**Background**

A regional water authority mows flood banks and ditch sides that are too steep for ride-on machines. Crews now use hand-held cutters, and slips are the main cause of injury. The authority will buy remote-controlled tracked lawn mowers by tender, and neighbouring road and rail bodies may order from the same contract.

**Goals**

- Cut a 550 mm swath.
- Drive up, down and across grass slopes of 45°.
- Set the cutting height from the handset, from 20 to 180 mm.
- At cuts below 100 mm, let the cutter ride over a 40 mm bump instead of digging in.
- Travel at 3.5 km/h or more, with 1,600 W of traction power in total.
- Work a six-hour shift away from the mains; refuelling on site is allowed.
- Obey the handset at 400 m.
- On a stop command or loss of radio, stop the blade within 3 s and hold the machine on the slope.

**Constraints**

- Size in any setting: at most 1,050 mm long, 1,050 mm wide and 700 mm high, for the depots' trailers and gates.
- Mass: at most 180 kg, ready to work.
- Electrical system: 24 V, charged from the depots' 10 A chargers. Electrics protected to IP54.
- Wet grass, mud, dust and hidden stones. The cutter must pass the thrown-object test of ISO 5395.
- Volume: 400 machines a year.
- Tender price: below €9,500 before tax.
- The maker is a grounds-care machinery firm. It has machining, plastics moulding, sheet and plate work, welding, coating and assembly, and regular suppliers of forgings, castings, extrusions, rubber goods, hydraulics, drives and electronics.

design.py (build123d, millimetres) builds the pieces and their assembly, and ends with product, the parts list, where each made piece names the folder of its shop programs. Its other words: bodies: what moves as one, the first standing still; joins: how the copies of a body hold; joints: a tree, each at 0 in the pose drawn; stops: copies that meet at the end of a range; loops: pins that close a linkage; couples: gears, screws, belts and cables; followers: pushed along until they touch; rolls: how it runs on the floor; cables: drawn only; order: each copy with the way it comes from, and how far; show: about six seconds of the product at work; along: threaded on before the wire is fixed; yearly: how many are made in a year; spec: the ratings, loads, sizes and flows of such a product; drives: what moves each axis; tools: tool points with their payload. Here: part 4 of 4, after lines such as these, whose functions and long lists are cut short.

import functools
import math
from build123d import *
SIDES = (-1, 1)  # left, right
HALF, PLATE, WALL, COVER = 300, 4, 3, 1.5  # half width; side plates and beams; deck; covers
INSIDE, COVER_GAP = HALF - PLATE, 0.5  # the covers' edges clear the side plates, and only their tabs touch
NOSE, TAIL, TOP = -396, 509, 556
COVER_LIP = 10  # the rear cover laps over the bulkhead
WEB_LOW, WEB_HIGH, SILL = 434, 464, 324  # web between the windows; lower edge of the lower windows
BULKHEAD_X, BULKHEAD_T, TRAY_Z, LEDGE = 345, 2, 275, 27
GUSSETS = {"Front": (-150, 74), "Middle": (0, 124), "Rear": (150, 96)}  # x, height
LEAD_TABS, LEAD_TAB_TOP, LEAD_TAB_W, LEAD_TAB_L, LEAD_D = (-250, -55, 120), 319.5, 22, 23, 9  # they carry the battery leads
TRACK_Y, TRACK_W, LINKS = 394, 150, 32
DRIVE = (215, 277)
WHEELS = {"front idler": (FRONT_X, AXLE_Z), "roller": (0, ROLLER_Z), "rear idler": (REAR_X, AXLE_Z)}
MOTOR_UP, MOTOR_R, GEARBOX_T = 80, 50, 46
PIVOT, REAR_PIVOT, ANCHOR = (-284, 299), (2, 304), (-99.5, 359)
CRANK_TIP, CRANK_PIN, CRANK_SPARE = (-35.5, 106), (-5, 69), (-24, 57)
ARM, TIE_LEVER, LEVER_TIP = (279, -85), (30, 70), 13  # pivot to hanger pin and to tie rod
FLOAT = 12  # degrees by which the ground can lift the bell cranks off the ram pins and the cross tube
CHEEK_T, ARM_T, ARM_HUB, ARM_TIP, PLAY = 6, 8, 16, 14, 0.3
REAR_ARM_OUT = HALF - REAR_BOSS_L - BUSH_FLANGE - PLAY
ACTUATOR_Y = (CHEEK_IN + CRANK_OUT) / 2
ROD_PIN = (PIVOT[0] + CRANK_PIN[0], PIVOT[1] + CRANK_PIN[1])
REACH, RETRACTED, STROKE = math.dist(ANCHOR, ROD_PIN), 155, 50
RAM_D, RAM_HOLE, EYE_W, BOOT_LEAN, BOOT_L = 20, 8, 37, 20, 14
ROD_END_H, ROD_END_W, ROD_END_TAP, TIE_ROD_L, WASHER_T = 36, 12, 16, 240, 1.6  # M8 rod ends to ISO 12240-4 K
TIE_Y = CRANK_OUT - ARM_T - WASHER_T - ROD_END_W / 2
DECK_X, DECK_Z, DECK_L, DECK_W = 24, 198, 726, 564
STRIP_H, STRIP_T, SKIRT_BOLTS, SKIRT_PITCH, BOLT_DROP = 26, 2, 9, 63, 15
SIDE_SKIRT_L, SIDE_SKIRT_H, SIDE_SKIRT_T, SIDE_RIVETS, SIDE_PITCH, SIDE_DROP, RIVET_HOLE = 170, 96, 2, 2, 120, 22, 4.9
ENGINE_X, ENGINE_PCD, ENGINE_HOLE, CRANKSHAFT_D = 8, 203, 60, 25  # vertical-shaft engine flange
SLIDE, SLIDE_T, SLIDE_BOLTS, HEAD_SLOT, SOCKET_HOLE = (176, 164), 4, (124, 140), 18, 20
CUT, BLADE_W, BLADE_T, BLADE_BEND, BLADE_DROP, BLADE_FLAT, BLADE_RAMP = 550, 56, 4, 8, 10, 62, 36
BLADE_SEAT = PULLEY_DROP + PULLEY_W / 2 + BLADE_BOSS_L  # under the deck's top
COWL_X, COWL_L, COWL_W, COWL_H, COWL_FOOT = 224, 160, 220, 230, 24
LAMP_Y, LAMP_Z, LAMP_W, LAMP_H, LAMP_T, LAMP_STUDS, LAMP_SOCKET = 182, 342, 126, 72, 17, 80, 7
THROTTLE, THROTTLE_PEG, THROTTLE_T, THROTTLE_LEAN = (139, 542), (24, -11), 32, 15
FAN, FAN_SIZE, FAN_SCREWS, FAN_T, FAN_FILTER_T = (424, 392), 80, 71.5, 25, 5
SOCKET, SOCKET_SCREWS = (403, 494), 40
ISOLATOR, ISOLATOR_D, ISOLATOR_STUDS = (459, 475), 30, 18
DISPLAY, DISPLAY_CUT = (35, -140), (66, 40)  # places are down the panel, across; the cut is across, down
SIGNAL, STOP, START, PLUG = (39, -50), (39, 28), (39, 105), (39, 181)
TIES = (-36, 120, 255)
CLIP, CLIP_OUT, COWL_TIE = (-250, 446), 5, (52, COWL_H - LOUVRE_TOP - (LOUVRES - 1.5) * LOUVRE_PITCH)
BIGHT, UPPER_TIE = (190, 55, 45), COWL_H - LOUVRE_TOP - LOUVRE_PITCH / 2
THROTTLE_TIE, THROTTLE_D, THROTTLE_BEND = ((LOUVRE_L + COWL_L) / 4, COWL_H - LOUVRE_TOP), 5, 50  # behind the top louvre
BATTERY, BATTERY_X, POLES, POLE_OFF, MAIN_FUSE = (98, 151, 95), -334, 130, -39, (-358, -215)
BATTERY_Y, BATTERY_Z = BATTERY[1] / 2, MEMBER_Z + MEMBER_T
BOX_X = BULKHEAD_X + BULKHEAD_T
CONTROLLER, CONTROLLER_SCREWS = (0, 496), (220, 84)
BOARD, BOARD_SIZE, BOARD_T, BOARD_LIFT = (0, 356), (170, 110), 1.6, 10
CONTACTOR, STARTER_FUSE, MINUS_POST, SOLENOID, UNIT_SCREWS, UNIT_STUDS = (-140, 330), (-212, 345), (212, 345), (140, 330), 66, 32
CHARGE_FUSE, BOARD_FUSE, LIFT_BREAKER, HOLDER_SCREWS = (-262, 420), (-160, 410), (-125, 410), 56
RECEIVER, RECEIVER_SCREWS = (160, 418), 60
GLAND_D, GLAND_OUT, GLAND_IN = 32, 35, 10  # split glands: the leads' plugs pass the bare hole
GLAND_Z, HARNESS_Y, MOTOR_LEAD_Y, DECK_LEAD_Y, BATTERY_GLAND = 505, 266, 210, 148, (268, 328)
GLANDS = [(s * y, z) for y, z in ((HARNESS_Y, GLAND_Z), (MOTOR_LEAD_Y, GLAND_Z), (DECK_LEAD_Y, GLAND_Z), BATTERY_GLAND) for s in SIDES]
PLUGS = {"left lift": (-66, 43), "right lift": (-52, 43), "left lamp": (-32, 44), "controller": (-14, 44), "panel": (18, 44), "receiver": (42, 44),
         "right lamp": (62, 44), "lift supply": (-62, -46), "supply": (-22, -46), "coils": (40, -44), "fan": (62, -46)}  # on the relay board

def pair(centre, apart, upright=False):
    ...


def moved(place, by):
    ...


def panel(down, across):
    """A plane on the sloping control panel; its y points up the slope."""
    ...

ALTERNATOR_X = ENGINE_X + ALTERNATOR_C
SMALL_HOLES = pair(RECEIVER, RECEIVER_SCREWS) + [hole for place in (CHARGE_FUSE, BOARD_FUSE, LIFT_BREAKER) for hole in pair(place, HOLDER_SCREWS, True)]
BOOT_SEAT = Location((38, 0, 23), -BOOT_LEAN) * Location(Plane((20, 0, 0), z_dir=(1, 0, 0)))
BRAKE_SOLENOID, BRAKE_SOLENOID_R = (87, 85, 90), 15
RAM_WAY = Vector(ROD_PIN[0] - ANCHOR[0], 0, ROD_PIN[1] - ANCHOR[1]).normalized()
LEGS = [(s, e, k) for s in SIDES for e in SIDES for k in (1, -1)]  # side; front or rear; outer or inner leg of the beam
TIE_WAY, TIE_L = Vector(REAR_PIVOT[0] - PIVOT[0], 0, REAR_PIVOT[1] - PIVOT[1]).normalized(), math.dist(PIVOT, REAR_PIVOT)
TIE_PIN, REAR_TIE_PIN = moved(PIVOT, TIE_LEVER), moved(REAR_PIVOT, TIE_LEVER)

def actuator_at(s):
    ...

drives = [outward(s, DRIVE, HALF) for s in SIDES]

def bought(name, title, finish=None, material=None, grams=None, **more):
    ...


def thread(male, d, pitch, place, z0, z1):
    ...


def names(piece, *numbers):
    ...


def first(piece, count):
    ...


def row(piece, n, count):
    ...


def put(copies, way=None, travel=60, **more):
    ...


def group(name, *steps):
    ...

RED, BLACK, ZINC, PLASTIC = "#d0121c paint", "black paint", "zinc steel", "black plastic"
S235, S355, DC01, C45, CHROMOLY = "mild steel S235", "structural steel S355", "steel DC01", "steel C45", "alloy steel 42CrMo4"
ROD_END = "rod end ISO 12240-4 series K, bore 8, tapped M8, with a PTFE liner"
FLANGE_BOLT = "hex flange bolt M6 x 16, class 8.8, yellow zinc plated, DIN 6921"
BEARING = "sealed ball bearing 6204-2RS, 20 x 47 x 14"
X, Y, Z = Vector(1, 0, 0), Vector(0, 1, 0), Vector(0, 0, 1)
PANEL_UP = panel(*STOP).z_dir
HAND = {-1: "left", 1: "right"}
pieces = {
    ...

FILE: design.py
    **bought("Cable clip", "self-adhesive cable clip 19 x 19 for 5 mm", PLASTIC, "pa66", 1),

    **bought("Bearing outer ring", BEARING, "bright steel", "bearing steel 100Cr6", 72), **bought("Bearing inner ring", BEARING, "bright steel", "bearing steel 100Cr6", 34),
    **bought("Wheel seal", "rotary shaft seal 30 x 47 x 7, type AS, nbr", "black rubber", "rubber", 15.8),
    **bought("Rod end", ROD_END, ZINC, "steel", 32.7, threads=[thread(False, 8, 1.25, (0, 0), -ROD_END_H, ROD_END_TAP - ROD_END_H)]),
    **bought("Rod end ball", ROD_END, "bright steel", "steel", 10.3),
    **bought("Pivot bush", "flanged sintered bush 16 x 22 x 16, flange 28 x 3", "bronze", "sintered bronze", 24),
    **bought("Arm bush", "flanged sintered bush 12 x 18 x 12, flange 24 x 3", "bronze", "sintered bronze", 15),
    **bought("Sprocket key", "parallel key DIN6885 B 8 x 7 x 45, steel C45", "bright steel", C45, 20),
    **bought("Crankshaft key", "parallel key DIN6885 A 8 x 7 x 32, steel C45", "bright steel", C45, 13),
    **bought("Spring pin", "spring pin ISO 8752 5 x 30", "blackened steel", "spring steel", 3),
    **bought("Skirt bolt", FLANGE_BOLT, "yellow zinc steel", "steel", 8.2, threads=[thread(True, 6, 1, (0, 0), -2, -16)]),
    **bought("Slide bolt", FLANGE_BOLT, "yellow zinc steel", "steel", 8.2, threads=[thread(True, 6, 1, (0, 0), -2, -16)]),
    **bought("Skirt rivet", "stainless blind rivet 4.8 x 10, large flange 14, grip 4 to 6", "stainless steel", "stainless steel 304", 2.8, set=True),
    **bought("Sprocket nut", "flange lock nut M12 with nylon insert, class 8, zinc plated", ZINC, "steel", 21, threads=[thread(False, 12, 1.75, (0, 0), 0, 10.8)]),
    **bought("Tension nut", "serrated flange nut M10, class 8, zinc plated, DIN 6923", ZINC, "steel", 12, threads=[thread(False, 10, 1.5, (0, 0), 0, 10)]),
    **bought("Roller washer", "hardened thick washer DIN 6340 10.5 x 28 x 4", ZINC, "steel", 16.5), **bought("Blade washer", "large washer ISO 7093 M10 x 30", ZINC, "steel", 12),
    **bought("Ram washer", "thick washer DIN 7349 6.4 x 17 x 3", ZINC, "steel", 4.6), **bought("Sprocket washer", "thick washer DIN 7349 13 x 30 x 6", ZINC, "steel", 27),
    **bought("Idler bolt", "ISO4017 M10x25", "blackened steel"), **bought("Roller bolt", "ISO4017 M10x25", "blackened steel"),
    **bought("Gearbox bolt", "ISO7380 M8x20", ZINC), **bought("Tab screw", "ISO7380 M6x12", ZINC),
    **bought("Top screw", "ISO7380 M6x10", ZINC), **bought("Back screw", "ISO7380 M6x10", ZINC), **bought("Cage screw", "ISO7380 M6x10", ZINC),
}
# Screws that go into tapped holes or clinch nuts, and the rear pins' thin nuts, have a locking patch.
# Axle bolts are tightened to 25 N m, tie rod bolts to 20, pin nuts to 25 (M12), 10 (M8) and 3 (M6).
for title, users in {
    "ISO4017 M10x35": ["Blade bolt"], "ISO4017 M8x16": ["Engine bolt", "Drive bolt", "Alternator bolt"], "ISO4017 M6x30": ["Jack screw"],
    "ISO4017 M8x35": ["Front tie bolt"], "ISO4017 M8x45": ["Rear tie bolt"], "ROD M8x240": ["Tie rod"], "ISO7089 M8": ["Tie washer"], "DIN6799 7": ["Anchor clip"],
    "ISO7040 M12": ["Pivot nut"], "ISO7040 M8": ["Hanger nut", "Tie nut"], "ISO4035 M12": ["Rear pin nut"], "ISO4035 M8": ["Jam nut"],
    "ISO7040 M6": ["Ram nut", "Skirt nut", "Throttle nut"], "ISO10511 M4": ["Fan nut"], "STANDOFF M3x12": ["Standoff"],
    "CLINCH M6": ["Tab nut", "Cage nut", "Guard nut", "Cowl nut", "Slide nut", "Top nut", "Back nut"], "CLINCH M5": ["Unit nut"],
    "ISO7045 M6x45": ["Throttle screw"], "ISO7045 M6x10": ["Guard screw", "Cowl screw", "Controller screw", "Strap screw"], "ISO7045 M5x10": ["Unit screw", "Fuse screw"],
    "ISO7045 M4x40": ["Fan screw"], "ISO7045 M4x8": ["Filter screw", "Lamp screw"], "ISO7045 M3x8": ["Board screw", "Socket screw"], "ISO7045 M3x6": ["Holder screw"],
}.items():
    pieces.update({name: {"bought": title} for name in users})

bodies = {
    "frame": [],
    "lift crank": [*first("Bell crank", 2), *first("Front pin", 2), *first("Pivot nut", 2), *first("Arm bush", 2),
                   *first("Front tie bolt", 2), *first("Tie washer", 2), *names("Rod end ball", 1, 3), *names("Tie nut", 1, 3)],
    "cheeks": [*first("Crank cheek", 2), "Cross tube-1", *first("Spring pin", 2), *first("Ram pin", 2), *names("Ram spacer", 1, 2, 4, 5),
               *first("Ram washer", 2), *first("Ram nut", 2)],
    "deck": ["Deck-1", *first("Front hanger", 2), *first("Rear hanger", 2), *first("Hanger pin", 4), *first("Hanger nut", 4), *first("End skirt", 2),
             *first("Clamp strip", 2), *first("Skirt bolt", 2 * SKIRT_BOLTS), *first("Skirt nut", 2 * SKIRT_BOLTS),
             *first("Skid", 2), *first("Side skirt", 4), *first("Skirt rivet", 4 * SIDE_RIVETS),
             "Crankcase-1", "Engine shroud-1", "Silencer-1", "Brake solenoid-1", "Tank guard-1", *first("Engine bolt", 3), "Alternator-1", "Alternator slide-1",
             *first("Alternator bolt", 4), *first("Slide bolt", 4), *first("Slide nut", 4), "Jack lug-1", "Jack screw-1",
             "Belt-1", "Belt guard-1", *first("Guard screw", 4), *first("Guard nut", 4),
             *first("Cowl wall", 2), "Cowl lid-1", *first("Cowl screw", 4), *first("Cowl nut", 4), *first("Cowl tie", 3), "Throttle tie-1"],
    "blade": ["Crankshaft-1", "Crankshaft key-1", "Engine pulley-1", "Blade boss-1", "Blade-1", "Blade washer-1", "Blade bolt-1", *first("Drive bolt", 2)],
    "alternator rotor": ["Alternator rotor-1"], "fan rotor": ["Fan rotor-1"], "throttle lever": ["Throttle lever-1"],
    "isolator knob": ["Isolator knob-1"], "stop head": ["Stop head-1"], "start button": ["Start button-1"],
}


def hinge(name, on, moves, place, y=0, axis=Y, **more):
    return {"name": name, "type": "hinge", "on": on, "moves": moves, "at": [place[0], y, place[1]], "axis": list(axis), **more}


def slide(name, on, moves, point, axis, travel, **more):
    return {"name": name, "type": "slide", "on": on, "moves": moves, "at": list(point), "axis": list(axis), "range": travel, **more}


def crank_turn(length):
    """Degrees that the crank turns forward from where it is drawn when the actuators are so long."""
    arm, base = math.hypot(*CRANK_PIN), math.dist(PIVOT, ANCHOR)
    angle_at = lambda reach: math.degrees(math.acos((arm ** 2 + base ** 2 - reach ** 2) / (2 * arm * base)))
    return angle_at(length) - angle_at(REACH)


LIFT_RANGE = [crank_turn(RETRACTED), crank_turn(RETRACTED + STROKE)]
joints = [
    hinge("lift crank", "frame", "lift crank", PIVOT, axis=-Y, range=LIFT_RANGE),
    hinge("float", "lift crank", "cheeks", PIVOT, axis=-Y, range=[-FLOAT, 0]),
    hinge("deck swing", "lift crank", "deck", moved(PIVOT, ARM), range=LIFT_RANGE),
    hinge("blade", "deck", "blade", (ENGINE_X, DECK_Z), axis=-Z),
    hinge("alternator", "deck", "alternator rotor", (ALTERNATOR_X, DECK_Z), axis=-Z),
    hinge("fan", "frame", "fan rotor", FAN, INSIDE - FAN_FILTER_T - FAN_T / 2),
    hinge("throttle", "frame", "throttle lever", THROTTLE, -HALF - THROTTLE_T / 2, range=[-38 - THROTTLE_LEAN, 38 - THROTTLE_LEAN], holds_by=["Throttle case-1", "Throttle lever-1"]),
    hinge("isolator", "frame", "isolator knob", ISOLATOR, -HALF, range=[-90, 0], holds_by=["Isolator-1", "Isolator knob-1"]),
    slide("stop", "frame", "stop head", panel(*STOP).origin, -PANEL_UP, [0, 5], holds_by=["Stop switch-1", "Stop head-1"]),
    # the start button doesn't latch: its own spring brings it back
    slide("start", "frame", "start button", panel(*START).origin, -PANEL_UP, [0, 2.5], holds_by=["Start switch-1", "Start button-1"]),
]
stops = [{"joint": "float", "at": end, "between": ["Ram pin-1", "Bell crank-1"]} for end in (-FLOAT, 0)]
followers = [{"joint": "float", "between": ["Ram pin-1", "Bell crank-1"], "toward": 1}]
# Blade, flywheel and alternator have 0.048 kg m2: the brake's 6 N m and the engine's drag stop them from 3000 rpm in 2 s.
# The alternator takes its share of the 14 N m: 2.5 on the flat, and 11 at its full 70 A, so steep climbs are mown slowly.
loops, drives = [], [{"joint": "blade", "by": ["Crankcase-1", "Crankshaft-1"], "rated": 14, "peak": 14.5, "speed": 18000, "brake": True}]
couples = [{"follows": "alternator", "drive": "blade", "between": ["Alternator rotor-1", "Engine pulley-1"], "belt": "Belt-1"}]
joins = [  # welds are MIG fillets
    *[[part, plate, "weld"] for part in ("Bulkhead-1", "Cross member-1") for plate in ("Left side plate-1", "Right side plate-1")],
    *[[part, "Deck-1", "weld"] for part in first("Front hanger", 2) + first("Rear hanger", 2) + first("Skid", 2) + ["Jack lug-1"]],
    *[[f"Tension lug-{n + 1}", f"Track beam-{n // 4 + 1}", "weld"] for n in range(8)],
    *[[f"Tension rod-{n}", f"Tension angle-{n}", "weld"] for n in range(1, 9)],
    *[[part, "Cowl lid-1", "weld"] for part in first("Cowl wall", 2)],  # spot welds
    *[[part, "Bulkhead-1", "press"] for part in first("Standoff", 6) + first("Unit nut", 8) + first("Top nut", 4) + first("Back nut", 3)],
    *[[part, "Deck-1", "press"] for part in first("Guard nut", 4) + first("Cowl nut", 4) + first("Slide nut", 4)],
    *[[part, "Deck-1", "stake"] for part in first("Skirt rivet", 4 * SIDE_RIVETS)],
    *[[part, "Cross tube-1", "press"] for part in first("Spring pin", 2)],
    *[[part, "Hood-1", "press"] for part in first("Tab nut", 10) + first("Cage nut", 8)],
    *[[part, "Rear cover-1", "press"] for part in names("Tab nut", *range(11, 17))],
    ["Display-1", "Rear cover-1", "snap"], ["Hole plug-1", "Rear cover-1", "snap"], ["Battery pad-1", "Battery strap-1", "glue"],
    *[[seal, "Rear cover-1", "glue"] for seal in first("Short cover seal", 4) + first("Long cover seal", 2)],
    *[[pad, "Cross member-1", "glue"] for pad in first("Shelf pad", 2)],
    ["Cowl tie-3", "Cowl wall-2", "tie"], ["Throttle tie-1", "Cowl wall-1", "tie"],
    ["Tank guard-1", "Engine shroud-1", "glue"], ["Curtain rail-1", "Cross member-1", "weld"], ["Curtain rail-2", "Bulkhead-1", "weld"],
]
weld_steps, wheel_steps, drive_steps, arm_steps, lift_steps, track_steps, tie_steps = [], [], [], [], [], [], []

for n, s in enumerate(SIDES, 1):
    hand, plate, out = HAND[s], f"{HAND[s].capitalize()} side plate-1", Y * s
    gussets, bosses, tabs = [f"{name} gusset-{n}" for name in GUSSETS], [f"Front boss-{n}", f"Rear boss-{n}"], row("Lead tab", n - 1, len(LEAD_TABS))
    tube, cap, doubler, bracket = (f"{name}-{n}" for name in ("Side tube", "Tube cap", "Doubler", "Anchor bracket"))
    bushes, ties, lead_ties = row("Pivot bush", n - 1, 4), row("Cable tie", n - 1, len(TIES)), row("Lead tie", n - 1, len(LEAD_TABS))
    joins += [[part, plate, "weld"] for part in (f"Track beam-{n}", tube, cap, doubler, bracket, *gussets, *bosses, *tabs)]
    joins += [[part, tube, "weld"] for part in ("Bulkhead-1", cap, doubler, *bosses)] + [[cap, "Cross member-1", "weld"], [doubler, "Bulkhead-1", "weld"]]
    joins += [[part, plate, "tie"] for part in ties] + [[part, tab, "tie"] for part, tab in zip(lead_ties, tabs)]
    joins += [[f"Cable clip-{n}", plate, "glue"], [f"Cowl tie-{n}", f"Cowl wall-{n}", "tie"], [f"Anchor clip-{n}", f"Anchor pin-{n}", "snap"]]
    joins += [[bush, bosses[k // 2], "press"] for k, bush in enumerate(bushes)]
    joins += [[f"Arm bush-{n}", f"Bell crank-{n}", "press"], [f"Arm bush-{n + 2}", f"Rear arm-{n}", "press"], [f"Ram pin-{n}", f"Crank cheek-{n}", "press"]]
    weld_steps += [put([*bosses, bracket, *tabs], -out, 40), put(cap, path=[list(-out * PLATE), [0, 0, 70]]), put(tube, -Z), put(doubler, -out), put(gussets, out, 80), put(f"Track beam-{n}", -Z),
                   put(names("Tension lug", 4 * n - 3, 4 * n - 1), out), put(names("Tension lug", 4 * n - 2, 4 * n), -out)]
    wheel_steps += [put(bushes[::2], out), put(bushes[1::2], -out, 35)]
    tie_steps += [put([*ties, *lead_ties, f"Cowl tie-{n}"], in_place="tied"), put(f"Cable clip-{n}", -out, 20)]

    # sprocket and wheels
    bodies[f"{hand} sprocket"] = [f"{name}-{n}" for name in ("Output shaft", "Sprocket key", "Sprocket", "Sprocket washer", "Sprocket nut")]
    joints += [hinge(f"{hand} sprocket", "frame", f"{hand} sprocket", DRIVE, s * TRACK_Y, -Y)]
    # 800 W at 3000 rpm is 2.55 N m; 30:1 at 90% gives 69 N m and 100 rpm, which is 4 km/h
    drives += [{"joint": f"{hand} sprocket", "by": [f"Gearbox-{n}", f"Output shaft-{n}"], "rated": 69, "peak": 138, "speed": 600, "brake": True}]
    for k, (wheel, place) in enumerate(WHEELS.items()):
        w = 3 * n - 2 + k
        shells = names("Roller shell", 2 * n - 1, 2 * n) if wheel == "roller" else names("Idler shell", 4 * n - 3 + k, 4 * n - 2 + k)
        hub, spacers = f"Wheel hub-{w}", names("Wheel spacer", 3 * w - 2, 3 * w - 1, 3 * w)
        outers, inners, seals = (names(name, 2 * w - 1, 2 * w) for name in ("Bearing outer ring", "Bearing inner ring", "Wheel seal"))
        bodies[f"{hand} {wheel}"] = [hub, *shells, *outers, *seals]
        joints += [hinge(f"{hand} {wheel}", "frame", f"{hand} {wheel}", place, s * TRACK_Y, -Y)]
        couples += [{"follows": f"{hand} {wheel}", "drive": f"{hand} sprocket", "between": [shells[0], f"Sprocket-{n}"], "belt": f"Track-{n}"}]
        joins += [[*shells, "weld"], *[[shell, hub, "weld"] for shell in shells], *[[part, hub, "press"] for part in outers + seals]]
        wheel_steps += [group(f"{hand} {wheel}", put(hub), put(shells[0], out), put(shells[1], -out), put([outers[1], inners[1]], -out), put(spacers[1], out),
                              put([outers[0], inners[0]], out), put(seals[0], out), put(seals[1], -out), put(spacers[0], out), put(spacers[2], -out)),
                        put(f"@{hand} {wheel}", -Z, 160), put(f"Axle-{w}", out, 120)]
    for k, way in ((2 * n - 1, out), (2 * n, -out)):
        wheel_steps += [put(f"Roller washer-{k}", way, 30), put(f"Roller bolt-{k}", way, 40)]
    drive_steps += [put([f"{name}-{n}" for name in ("Gearbox", "Drive motor", "Motor brake", "Output shaft")], out, 220),
                    put(names("Gearbox bolt", *range(4 * n - 3, 4 * n + 1)), -out, 160), put(f"Sprocket key-{n}", X, 20),
                    put(f"Sprocket-{n}", out, 100), put(f"Sprocket washer-{n}", out), put(f"Sprocket nut-{n}", out)]
    track_steps += [put(f"Track-{n}", in_place="wound")]  # an endless band, levered on while the idlers are run back

    # lift
    eyes, balls, jam_nuts, tie_nuts = (row(name, n - 1, 2) for name in ("Rod end", "Rod end ball", "Jam nut", "Tie nut"))
    outer_spacer, inner_spacer, stand_off = row("Ram spacer", n - 1, 3)
    bodies[f"{hand} rear arm"] = [f"Rear arm-{n}", f"Rear pin-{n}", f"Rear pin nut-{n}", f"Arm bush-{n + 2}", f"Rear tie bolt-{n}", stand_off, balls[1], tie_nuts[1]]
    bodies[f"{hand} tie rod"] = [f"Tie rod-{n}", *eyes, *jam_nuts]
    bodies[f"{hand} actuator"], bodies[f"{hand} ram"] = [f"Actuator-{n}", f"Actuator boot-{n}"], [f"Actuator ram-{n}"]
    joints += [hinge(f"{hand} rear arm", "frame", f"{hand} rear arm", REAR_PIVOT, s * REAR_ARM_OUT, -Y, range=LIFT_RANGE),
               hinge(f"{hand} tie rod", "lift crank", f"{hand} tie rod", TIE_PIN, s * TIE_Y, range=LIFT_RANGE),
               hinge(f"{hand} anchor", "frame", f"{hand} actuator", ANCHOR, s * ACTUATOR_Y, range=[-4, 2]),
               slide(f"{hand} lift", f"{hand} actuator", f"{hand} ram", (ROD_PIN[0], s * ACTUATOR_Y, ROD_PIN[1]), RAM_WAY, [RETRACTED - REACH, RETRACTED + STROKE - REACH])]
    loops += [{"between": [f"{hand} ram", "cheeks"], "at": [ROD_PIN[0], s * ACTUATOR_Y, ROD_PIN[1]], "axis": list(Y)},
              {"between": [f"{hand} tie rod", f"{hand} rear arm"], "at": [REAR_TIE_PIN[0], s * TIE_Y, REAR_TIE_PIN[1]], "axis": list(Y)},
              {"between": [f"{hand} rear arm", "deck"], "at": [REAR_PIVOT[0] + ARM[0], s * (REAR_ARM_OUT - ARM_T / 2), REAR_PIVOT[1] + ARM[1]], "axis": list(Y)}]
    # the actuator has no brake: its screw locks itself
    drives += [{"joint": f"{hand} lift", "by": [f"Actuator-{n}", f"Actuator ram-{n}"], "rated": 1500, "peak": 1500, "speed": 6, "brake": True}]
    for arm, k in ((f"Bell crank-{n}", n), (f"Rear arm-{n}", n + 2)):
        arm_steps += [group(f"lift arm {k}", put(arm), put(f"Arm bush-{k}", -out)), put(f"@lift arm {k}", out),
                      put(f"Hanger pin-{k}", out, 45), put(f"Hanger nut-{k}", -out, 20)]
    arm_steps += [put([f"Front tie bolt-{n}", f"Rear tie bolt-{n}"], out, 50), put([f"Tie washer-{n}", stand_off], -out, 40),
                  group(f"{hand} tie rod", put(f"Tie rod-{n}"), *[put(part, TIE_WAY * e, 30) for e, nut, eye, ball in zip(SIDES, jam_nuts, eyes, balls) for part in (nut, [eye, ball])]),
                  put(f"@{hand} tie rod", -out, 30), put(tie_nuts, -out, 20)]
    lift_steps += [put(f"Rear pin-{n}", out, 60), put(f"Rear pin nut-{n}", -out, 30),
                   put([f"Actuator-{n}", f"Actuator boot-{n}", f"Actuator ram-{n}"], path=[[-22, 0, 0], list(out * 100)]), put(f"Anchor pin-{n}", out), put(f"Anchor clip-{n}", -Z, 15),
                   put(inner_spacer, Z, 40),
                   group(f"{hand} cheek", put(f"Crank cheek-{n}"), put(f"Ram pin-{n}", out, 90), put(outer_spacer, -out, 80)), put(f"@{hand} cheek", out, 90),
                   put(f"Front pin-{n}", out, 90), put(f"Ram washer-{n}", -out, 22), put([f"Pivot nut-{n}", f"Ram nut-{n}"], -out, 22)]
for n, (s, e, k) in enumerate(LEGS, 1):
    wheel_steps += [group(f"tensioner {n}", put(f"Tension angle-{n}"), put(f"Tension rod-{n}", X * -e), put(f"Tension nut-{2 * n - 1}", X * -e, 100)),
                    put(f"@tensioner {n}", X * e, 140), put(f"Tension nut-{2 * n}", X * -e, 70), put(f"Idler bolt-{n}", Y * s * k, 35)]

order = [
    group("rear box", put("Bulkhead-1"), put(first("Standoff", 6) + first("Unit nut", 8), -X, 20), put(first("Top nut", 4), -Z, 10),
          put(first("Back nut", 3), -X, 10)),  # pressed in before welding, and masked for the powder
    put("Left side plate-1"), put(["@rear box", "Cross member-1"], Y), put("Right side plate-1", Y), put(first("Curtain rail", 2), -Z), *weld_steps,
    *wheel_steps, *drive_steps, put("Main fuse-1", Z, 250), put(first("Fuse screw", 2), Z, 45),
    group("cutter", put("Deck-1"), put(first("Guard nut", 4), Z, 10), put(first("Cowl nut", 4) + first("Slide nut", 4), -Z, 10),
          put([*first("Front hanger", 2), *first("Rear hanger", 2), "Jack lug-1"], Z), put("Skid-1", -Y), put("Skid-2", Y),
          put(["Crankcase-1", "Engine shroud-1", "Silencer-1", "Brake solenoid-1", "Crankshaft-1"], Z, 80), put(first("Engine bolt", 3), -Z, 30), put("Tank guard-1", -Y),
          group("generator", put("Alternator slide-1"), put(["Alternator-1", "Alternator rotor-1"], Z), put(first("Alternator bolt", 4), -Z, 30)),
          put("@generator", Z), put(first("Slide bolt", 4), Z, 30),
          put("Crankshaft key-1", X, 15), put("Engine pulley-1", -Z),
          put("Belt-1", in_place="wound"),  # endless: laid on with the alternator slid toward the engine
          put("Jack screw-1", X, 35), put("Belt guard-1", -Z), put(first("Guard screw", 4), -Z, 30),
          put("Blade boss-1", -Z), put("Blade-1", -Z), put(["Blade washer-1", *first("Drive bolt", 2)], -Z, 30), put("Blade bolt-1", -Z),
          group("cowl", put("Cowl lid-1"), put(first("Cowl wall", 2), -Z)), put("@cowl", Z, 200), put(first("Cowl screw", 4), Z, 20),
          *[step for n, s in enumerate(SIDES) for step in (
              put(f"End skirt-{n + 1}", X * s), put(f"Clamp strip-{n + 1}", X * s), put(row("Skirt bolt", n, SKIRT_BOLTS), X * s, 25),
              put(row("Skirt nut", n, SKIRT_BOLTS), X * -s, 12), put(row("Side skirt", n, 2), Y * s), put(row("Skirt rivet", n, 2 * SIDE_RIVETS), Y * s, 25))],
          *arm_steps),
    put("@cutter", path=[[22, 0, 0], [0, 0, -480]]), *lift_steps, *track_steps,
    *[put(f"Gland-{n}", path=[[-15, 0, 0], list(Y * -60 * s), [0, 0, rise]]) for left, rise in ((7, 300), (1, 120)) for n, s in enumerate(SIDES, left)],
    put(names("Gland", 3, 4, 5, 6), path=[[-15, 0, 0], [0, 0, 120]]), put(first("Gland nut", len(GLANDS)), X, 20),
    put(["Motor controller-1", "Relay board-1", "Contactor-1", "Starter fuse-1", "Minus post-1", "Charge fuse-1", "Board fuse-1", "Lift breaker-1",
         "Starter solenoid-1", "Receiver-1"], X, 40),
    put(first("Controller screw", 4), -X, 15), put(first("Board screw", 6) + first("Unit screw", 8) + first("Holder screw", len(SMALL_HOLES)), X, 70),
    put("Fan filter-1", -Y, 30), put(["Fan-1", "Fan rotor-1"], -Y, 30), put(first("Fan screw", 4), Y, 45), put(first("Fan nut", 4), -Y, 16),
    put(["Air filter-1", "Filter mat-1", "Charging socket-1"], -Y, 40), put(first("Filter screw", 4) + first("Socket screw", 2), -Y, 15),
    put(["Isolator-1", "Isolator knob-1", "Isolator gasket-1"], -Y, 70), put("Isolator nut-1", Y),
    put(["Throttle case-1", "Throttle lever-1"], -Y), put("Throttle screw-1", -Y, 55), put("Throttle nut-1", Y, 15), *tie_steps,
    put(["Cowl tie-3", "Throttle tie-1"], in_place="tied"),
    put(first("Shelf pad", 2), Z, 250), put("Battery-1", Z, 300), put("Battery-2", Z, 300),
    group("strap", put("Battery strap-1"), put("Battery pad-1", -Z, 110)), put("@strap", Z, 300), put(first("Strap screw", 2), Z, 20),
    put("Cross tube-1", -Y, 640), put(first("Spring pin", 2), X, 35),
    group("hood", put("Hood-1"), put(first("Tab nut", 5), path=[[0, 30, 0], [150, 0, -150]]), put(names("Tab nut", *range(6, 11)), path=[[0, -30, 0], [150, 0, -150]]), put(first("Cage nut", 8), X, 10),
          *[put([f"Lamp-{n}", f"Lamp lens-{n}", f"Lamp insert-{n}"], -X) for n in (1, 2)], put(first("Lamp screw", 4), X, 15),
          put(first("Lamp cage", 2), -X), put(first("Cage screw", 8), -X, 20)),
    put("@hood", path=[[-30, 0, 0], [0, 0, 320]]), put(first("Tab screw", 5), -Y, 20), put(names("Tab screw", *range(6, 11)), Y, 20),
    group("control panel", put("Rear cover-1"), put(names("Tab nut", 11, 12, 13), Y, 10), put(names("Tab nut", 14, 15, 16), -Y, 10),
          *[put([*row("Short cover seal", n, 2), f"Long cover seal-{n + 1}"], Y * s, 20) for n, s in enumerate(SIDES)],
          put(["Display-1", "Display glass-1"], PANEL_UP), put(["Signal lamp-1", "Signal lens-1"], PANEL_UP), put(["Stop guard-1", "Hole plug-1"], PANEL_UP),
          put(["Stop switch-1", "Stop head-1"], PANEL_UP), put(["Start switch-1", "Start button-1"], PANEL_UP),
          put(["Signal nut-1", "Stop nut-1", "Start nut-1"], -PANEL_UP, 45), put("Stop contacts-1", -PANEL_UP, 20)),
    put("@control panel", path=[[0, 0, COVER_LIP + 2], [180, 0, 0]]), put(names("Tab screw", 11, 12, 13), -Y, 20), put(names("Tab screw", 14, 15, 16), Y, 20),
    put(first("Top screw", 4), Z, 20), put(first("Back screw", 3), X, 20),
    *[step for n, s in enumerate(SIDES) for step in (
        put(f"Curtain-{n + 1}", X * s), put(f"Clamp strip-{n + 3}", X * s), put(row("Skirt bolt", n + 2, SKIRT_BOLTS), X * s, 25),
        put(row("Skirt nut", n + 2, SKIRT_BOLTS), X * -s, 12))],
]

# Supply rails
#   24 V, 125 A: two 12 V 15 Ah batteries in series, and the main fuse beside them; 25 mm2 along the side tubes to the isolator (200 A) and the minus post.
#   24 V drives: behind the contactor (200 A), 25 mm2 to the motor controller. At 85% each motor takes 39 A rated, and 78 A for 10 s at its peak.
#   24 V engine, 100 A: behind the isolator, through the starter fuse; 16 mm2 to the 28 V 70 A alternator, and through the solenoid to the starter (40 A).
#   24 V board, 5 A: behind the isolator, through the board fuse and the isolator's auxiliary contact; 2.5 A at 28 V with all on.
#   24 V lift, 7.5 A: behind the contactor, through the self-resetting lift breaker; 5.8 A at 28 V. A stalled lift trips nothing else.
#   5 V, 1 A: the board's converter, for its controller and the receiver. Charging socket, 10 A: through its own fuse, to the isolator's battery side.
#   The small fuses hang on their studs by short leads of 6 mm2; every lead behind a fuse bears that fuse's current.
# Drivers and inputs
#   Track motors, their Hall sensors and their spring brakes: the motor controller, one hybrid cable each (3 x 6 mm2 and 7 x 0.5 mm2).
#   Lift actuators (2 x 2.5 A, own end switches): the 30 A relays K1 and K2, reversing, with four diodes. Lamps: K3. Starter solenoid: K4.
#   Engine: K5 feeds the brake solenoid. Without it (a broken lead too) the spring brakes the flywheel, and its switch grounds the ignition.
#   Contactor and signal lamp: K6. Fan and gauge: the board's 24 V. Start button and receiver: the board's inputs.
#   The stop button breaks the feed of contactor, brake solenoid and starter solenoid, and the coils of all relays but K3; loss of radio drops them too.
#   No plug fits a socket of another kind of lead. The panel has one plug, and a loop that lets the cover be laid beside the box.
def cable(d, colour, *stations):
    """Stations are points, or (point, direction); a body's name among them holds the ones that follow."""
    body, stops = "frame", []
    for station in stations:
        if isinstance(station, str):
            body = station
        else:
            point, way = station if len(station) == 2 else (station, None)
            stops.append((body, Vector(point), way))
    through = []
    for k, (body, point, way) in enumerate(stops):
        way = Vector(way or (point - stops[k - 1][1]).normalized() + (stops[k + 1][1] - point).normalized())
        through.append([body, [round(v, 1) for v in point], [round(v, 3) for v in way.normalized()]])
    return {"d": d, "finish": f"{colour} rubber", "through": through}


def plug(name, way=1):
    """Where a lead leaves its plug on the relay board, or reaches it if way is -1."""
    return (BOX_X + BOARD_LIFT + BOARD_T + 8, *moved(BOARD, PLUGS[name])), X * way


def via_gland(y, across=0, up=0, z=GLAND_Z, way=-1):
    """Through a gland: out of the box, or into it if way is 1."""
    return [((x, y + across, z + up), X * way) for x in (BULKHEAD_X + GLAND_IN, BULKHEAD_X - GLAND_OUT)[::-way]]


def stud(point, way, radius=4):
    """A ring terminal on a stud; way is the cable's direction there, and a negative radius ends the cable."""
    return Vector(point) + Vector(way).normalized() * radius, way


def behind(place, depth):
    return panel(*place).origin - PANEL_UP * depth, PANEL_UP


def along_side(s):
    """A battery lead from the nose to the rear box: tied on the lead tabs, and under the motor."""
    y, z = s * (INSIDE - LEAD_TAB_L + LEAD_D / 2), LEAD_TAB_TOP + LEAD_D / 2
    return [((x, y, high), X) for x, high in ((-302, z), (LEAD_TABS[0], z), (LEAD_TABS[1], z), (REAR_PIVOT[0], z + 2), (LEAD_TABS[2] + 10, z), (DRIVE[0], 299))
            ] + via_gland(s * BATTERY_GLAND[0], z=BATTERY_GLAND[1], way=1)


def service_loop(s, level, across, up, out, over):
    """A lead from its gland, forward round the bight and back into the tie at this level of the cowl; it hangs free between the two.
    It lies across and up from the bundle's middle in the gland, out and over in the tie: the bundle takes a quarter twist."""
    tie, (ahead, outside, above) = Vector(COWL_X + COWL_TIE[0], s * COWL_TIE_Y, DECK_Z + level), BIGHT
    bight, gland = tie + (-ahead, s * outside, above), Vector(BULKHEAD_X - GLAND_OUT, s * DECK_LEAD_Y, GLAND_Z)
    run = bight - gland
    crown = gland + (0.7 * run.X, 0.6 * run.Y, 0.2 * run.Z) + Vector(0, across + out, up - over) / math.sqrt(2)
    return [*via_gland(gland.Y, across, up), (crown, run), (bight + (over, out, 0), -Z), "deck", (tie + (0, out, over), X)]


def turn_forward(out, over):
    """A lead from the upper tie, down round a half circle and forward along the cowl's right wall, through the lower tie."""
    radius, y = (UPPER_TIE - COWL_TIE[1]) / 2, COWL_TIE_Y + out
    return [((COWL_X + COWL_TIE[0] + radius + over, y, COWL_TIE_Z + radius), -Z),
            *[((COWL_X + x, y, COWL_TIE_Z - over), -X) for x in (COWL_TIE[0], -COWL_TIE[0], -COWL_L / 2 - 4)]]


def small_fuse(place):
    """Where a lead ends on a small holder's lower terminal, and starts from its upper one."""
    return [((BOX_X + 14, *terminal), X * way) for terminal, way in zip(pair(place, 34, True), SIDES)]


POLE_X, POLE_Z = BATTERY_X + POLE_OFF, BATTERY_Z + BATTERY[2] + 6
PLUS, *LINK, MINUS = [(POLE_X, s * BATTERY_Y + k * POLES / 2, POLE_Z) for s in SIDES for k in SIDES]
FUSE_OUT, FUSE_IN = [(*place, BATTERY_Z + 35) for place in pair(MAIN_FUSE, UNIT_STUDS, True)]
ENGINE_OUT, ENGINE_IN = [(BOX_X + 35, *place) for place in pair(STARTER_FUSE, UNIT_STUDS, True)]
POST_LOW, POST_HIGH = [(BOX_X + 35, *place) for place in pair(MINUS_POST, UNIT_STUDS, True)]
(CHARGE_OUT, CHARGE_IN), (BOARD_IN, BOARD_OUT), (LIFT_IN, LIFT_OUT) = [small_fuse(place) for place in (CHARGE_FUSE, BOARD_FUSE, LIFT_BREAKER)]
CONTACTOR_OUT, CONTACTOR_IN = [(BOX_X + 61, *place) for place in pair(CONTACTOR, 26, True)]
ISOLATOR_OUT, ISOLATOR_IN = [(x, 54 - HALF, z) for x, z in pair(ISOLATOR, ISOLATOR_STUDS)]
AUX_IN, AUX_OUT = [(x, 50 - HALF, z + 11) for x, z in pair(ISOLATOR, 12)]
SOLENOID_OUT, SOLENOID_IN = [(BOX_X + 22, y, z + 46) for y, z in pair(SOLENOID, 22)]
DRIVE_PLUS, DRIVE_SIGNAL, DRIVE_MINUS = [(BOX_X + 22, y, CONTROLLER[1] - 50) for y in (-60, 0, 60)]
STARTER, RECTIFIER = Vector(ENGINE_X + 61, 112, DECK_Z + 120), Vector(ALTERNATOR_X + 35, 0, DECK_Z + SLIDE_T + 162)
BRAKE_LEAD = Vector(ENGINE_X + BRAKE_SOLENOID_R, 0, DECK_Z + 30) + Vector(*BRAKE_SOLENOID)
COWL_TIE_Y, COWL_TIE_Z, PANEL_SPLICE = COWL_W / 2 + 5.5, DECK_Z + COWL_TIE[1], ((420, 0, 420), Z)
THROTTLE_HOLD = Vector(COWL_X + THROTTLE_TIE[0], -(COWL_W + THROTTLE_D) / 2, DECK_Z + THROTTLE_TIE[1])
cables = [
    # batteries and drives
    cable(LEAD_D, "red", stud(PLUS, -Y, 7), stud(FUSE_IN, -Z, -3)),
    cable(LEAD_D, "black", stud(LINK[0], Y), stud(LINK[1], Y, -4)),
    cable(LEAD_D, "black", stud(FUSE_OUT, -Y), *along_side(-1), stud(ISOLATOR_IN, Z, -4)),
    cable(LEAD_D, "black", stud(MINUS, (0.5, 1, 0), 7), ((MAIN_FUSE[0], 232, 330), (0.1, 1, -0.3)), *along_side(1), ((420, 272, 328), X), ((452, 240, 328), -Y), ((420, 208, 328), -X), stud(POST_LOW, -X, -4)),
    cable(LEAD_D, "red", stud(ISOLATOR_OUT, -Z), stud(CONTACTOR_IN, (-0.3, 0.6, -0.7), -4)),
    cable(LEAD_D, "red", stud(CONTACTOR_OUT, Y), ((410, -76, 372), (0, 0.3, 1)), stud(DRIVE_PLUS, (-0.5, 0, 0.85), -9)),
    cable(LEAD_D, "black", stud(POST_HIGH, (0.6, -0.6, 0.5)), ((416, 130, 404), (0, -1, 0.3)), stud(DRIVE_MINUS, (-0.75, -0.45, 0.5), -10)),
    # engine and alternator: each bundle has a service loop for the whole lift, gripped in its gland and tied to the cowl
    cable(8, "red", stud(CONTACTOR_IN, -Y), stud(ENGINE_IN, (-0.4, -0.9, 0), -4)),
    cable(8, "red", stud(ENGINE_OUT, (0.85, 0.3, -0.4)), ((440, -130, 292), Y), ((442, 80, 300), (0, 1, 0.3)), ((432, 146, 356), (-0.5, 0.5, 0.7)), stud(SOLENOID_IN, -X, -3)),
    *[cable(d, colour, *start, *service_loop(1, UPPER_TIE, across, up, out, over), *turn_forward(out, over), (end, -X))
      for d, colour, start, across, up, out, over, end in (
          (8, "red", (stud(SOLENOID_OUT, (0.8, 0, 0.6), 3), ((402, 140, 450), Z)), -4.2, 0, 0, -4.1, STARTER),
          (8, "black", (stud(POST_HIGH, (0.7, 0, 0.7)), ((408, 180, 446), (0, -0.5, 1))), 4.2, 0, 0, 4.1, STARTER - Z * 24),
          (3, "grey", (plug("coils"), ((420, 76, 345), (0.2, 0.5, 1)), ((418, 136, 484), (-0.5, 0.3, 1))), 0, 6, 5, 0, BRAKE_LEAD))],
    *[cable(8, colour, *start, *service_loop(-1, COWL_TIE[1], across, 0, 0, across), ((COWL_X + COWL_L / 2 - 6, -COWL_TIE_Y, COWL_TIE_Z + across), X),
            ((326, -84, 324 + across), Y), ((318, -36 + 2 * across, 348 + 2 * across), (-0.4, 0.8, 0.45)), (RECTIFIER + (0, 3 * across, 0), -X))
      for colour, start, across in (("red", (stud(ENGINE_OUT, (0.9, 0, 0.4)), ((424, -190, 410), (0, 0.3, 1))), -4.2),
                                    ("black", (stud(DRIVE_MINUS, (0.8, -0.5, -0.3), 10), ((440, 0, 440), (0.2, -1, 0.1)), ((426, -118, 476), (-0.5, -0.7, 0.5))), 4.2))],
    # relay board, its fuses, and the charging socket
    cable(5, "red", stud(CONTACTOR_IN, (0, -0.2, 1)), BOARD_IN),
    cable(3, "red", BOARD_OUT, ((430, -200, 470), (0.6, -0.3, 0.7)), (AUX_IN, -Y)),
    cable(3, "red", (AUX_OUT, Y), ((462, -200, 440), (0, 0.2, -1)), ((432, -110, 326), (-0.3, 0.9, -0.3)), plug("supply", -1)),
    cable(5, "red", stud(CONTACTOR_OUT, (0.3, 0.6, 0.7)), ((412, -118, 362), (-0.3, 0, 1)), LIFT_IN),
    cable(4, "red", LIFT_OUT, ((394, -104, 395), (0, 0.4, -1)), ((394, -80, 335), (0, 0.4, -1)), plug("lift supply", -1)),
    *[cable(d, "black", stud(POST_LOW, (0.3, -0.6, -0.7)), ((x, 150, 286), -Y), ((x, PLUGS[name][0] + 45, 290), -Y), plug(name, -1))
      for d, name, x in ((3, "supply", 396), (4, "lift supply", 412))],
    cable(4, "grey", plug("controller"), ((402, -7, 423), Z), stud(DRIVE_SIGNAL, -X, -8)),
    cable(3, "grey", plug("receiver"), ((386, 72, 412), Y), ((BOX_X + 10, RECEIVER[0] - 24, RECEIVER[1] + 10), (-0.3, 1, 0))),
    cable(3, "grey", plug("coils"), ((390, 10, 318), -Y), ((388, -80, 324), -Y), ((BOX_X + 30, CONTACTOR[0] + 25, CONTACTOR[1]), -Y)),
    cable(3, "grey", plug("coils"), ((388, 68, 320), Y), ((BOX_X + 22, SOLENOID[0] - 20, SOLENOID[1]), Y)),
    cable(3, "grey", plug("fan"), ((392, 88, 298), Y), ((424, 220, 296), (0.2, 1, 0)), ((FAN[0] + 14, INSIDE - 12, FAN[1] - FAN_SIZE / 2), Z)),
    cable(7, "grey", plug("panel"), ((440, 40, 380), (0.6, 0.3, -0.7)), ((472, 10, 312), -Y), ((474, -110, 312), -Y), ((464, -146, 346), Z), ((452, -110, 378), Y),
          ((430, -36, 382), Y), PANEL_SPLICE),
    *[cable(4, "grey", PANEL_SPLICE, behind(place, depth)) for place, depth in ((DISPLAY, 20), (SIGNAL, 42), (STOP, 45), (START, 30))],
    cable(3, "red", ((SOCKET[0] + 4, 26 - HALF, SOCKET[1]), Y), ((402, -252, 468), -Z), (CHARGE_IN[0], -X)),
    cable(5, "red", (CHARGE_OUT[0], X), stud(ISOLATOR_IN, (0.3, 0.2, 0.9), -4)),
    cable(3, "black", ((SOCKET[0] - 4, 26 - HALF, SOCKET[1]), Y), ((402, -200, 532), Y), ((406, 130, 530), Y), ((400, 226, 440), -Z), stud(POST_HIGH, (-0.3, -0.3, -0.9), -4)),
    # aerial, led out of the steel box
    cable(2, "grey", ((BOX_X + 10, RECEIVER[0] + 20, RECEIVER[1] + 15), Z), (366, 215, 462), ((378, 256, 490), Z), *via_gland(HARNESS_Y, -6),
          ((280, HARNESS_Y - 12, 520), (-0.8, -0.2, 0.5))),
    # throttle: a Bowden cable to the governor. Its service loop hangs behind the motor, from the lever's ferrule to the tie on the cowl
    cable(THROTTLE_D, "black", ((THROTTLE[0] + 51, -HALF - THROTTLE_T / 2, THROTTLE[1] - 18), X), (255, -316, 508), ((293, -298, 474), (0.5, 0.65, -0.57)),
          ((326, -276, 424), -Z), ((282, -280, 364), (-0.35, 0.15, -1)), "deck", (THROTTLE_HOLD, Z),
          (THROTTLE_HOLD + (-THROTTLE_BEND, -8, THROTTLE_BEND), -X), ((120, -118, 340), (-1, 0.1, -0.2)), ((ENGINE_X + 55, -112, DECK_Z + 138), -X)),
]
for s in SIDES:
    hand, web, middle = HAND[s], s * (INSIDE - 4), (WEB_LOW + WEB_HIGH) / 2
    boot = Plane(actuator_at(s) * BOOT_SEAT * Pos(0, 0, BOOT_L))

    def harness(name, up):
        start = plug(f"{hand} {name}")
        return [start, ((400 + 2 * up, start[0][1] + s * 36, 412 + up), Y * s), ((400 + 2 * up, s * 210, 436 + up), (0, s, 0.4)), ((386 + up, s * 262, 476 + up), Z),
                *via_gland(s * HARNESS_Y, 0, up), *[((x, web, middle + up), -X) for x in TIES[::-1]]]

    cables += [
        cable(12, "black", ((BOX_X + 36, s * 104, CONTROLLER[1] - 18), (0.85, s * 0.5, -0.15)), ((424, s * 128, 468), (0.9, s * 0.45, -0.1)), ((460, s * 172, 482), (0, s, 0.5)), ((418, s * 210, 505), -X),
              *via_gland(s * MOTOR_LEAD_Y), ((DRIVE[0], s * (HALF - 98), DRIVE[1] + MOTOR_UP + MOTOR_R + 5), -Z)),
        cable(6, "black", *harness("lift", 3.2), ((-94, max(boot.origin.Y - 6, 4 - INSIDE), 453), -X), f"{hand} actuator", (boot.origin, -boot.z_dir)),
        cable(5, "black", *harness("lamp", -3.2), ((-150, s * 292, 445), -X), *[((CLIP[0] + k, s * (INSIDE - CLIP_OUT), CLIP[1]), -X) for k in (8, -8)],
              (-356, s * 258, 434), ((-368, s * 222, 390), (0.2, -s * 0.5, -0.8)),  # outside the bell crank's sweep
              ((NOSE + LAMP_SOCKET, s * LAMP_Y, LAMP_Z), -X)),
    ]

product = {
    "name": "Remote-controlled tracked lawn mower",
    "yearly": 400,
    "pieces": pieces, "bodies": bodies, "joins": joins, "joints": joints, "stops": stops, "followers": followers, "loops": loops, "couples": couples, "drives": drives,
    "cables": cables, "order": order,
    "rolls": {"along": [-1, 0, 0], "wheels": [["left sprocket", "Sprocket-1"], ["right sprocket", "Sprocket-2"]]},
    "tools": [{"on": "Blade-1", "at": [ENGINE_X, 0, DECK_Z - BLADE_SEAT - BLADE_DROP - BLADE_T], "payload_kg": 0}],
    "show": [{"move": {"throttle": -30, "start": 2.5}, "seconds": 0.4},
             {"move": {"start": 0, "blade": 360, "fan": 360}, "seconds": 0.4},
             {"move": {"left lift": -22, "blade": 1800, "fan": 1440}, "seconds": 1.3, "steady": True},
             {"move": {"roll": 700, "blade": 4320, "fan": 3240}, "seconds": 2, "steady": True},
             {"move": {"left lift": 14, "blade": 5760, "fan": 4320}, "seconds": 1.3, "steady": True},
             {"move": {"roll": 350, "blade": 6840, "fan": 5040}, "seconds": 1, "steady": True}],
    # The rear box has sealed glands and fittings, a lapped and sealed cover, and filter mats on both air openings.
    # Nose uphill it tips at 47 as drawn, at 50 with a cut of 70, and at 53 with the deck down.
    "spec": {"grams": 168000, "size": [962, 940, 617], "volts": 24, "watts": 1600, "ip": 54,
             "loads": [{"joint": "left sprocket", "newton_metres": 138}]},
}
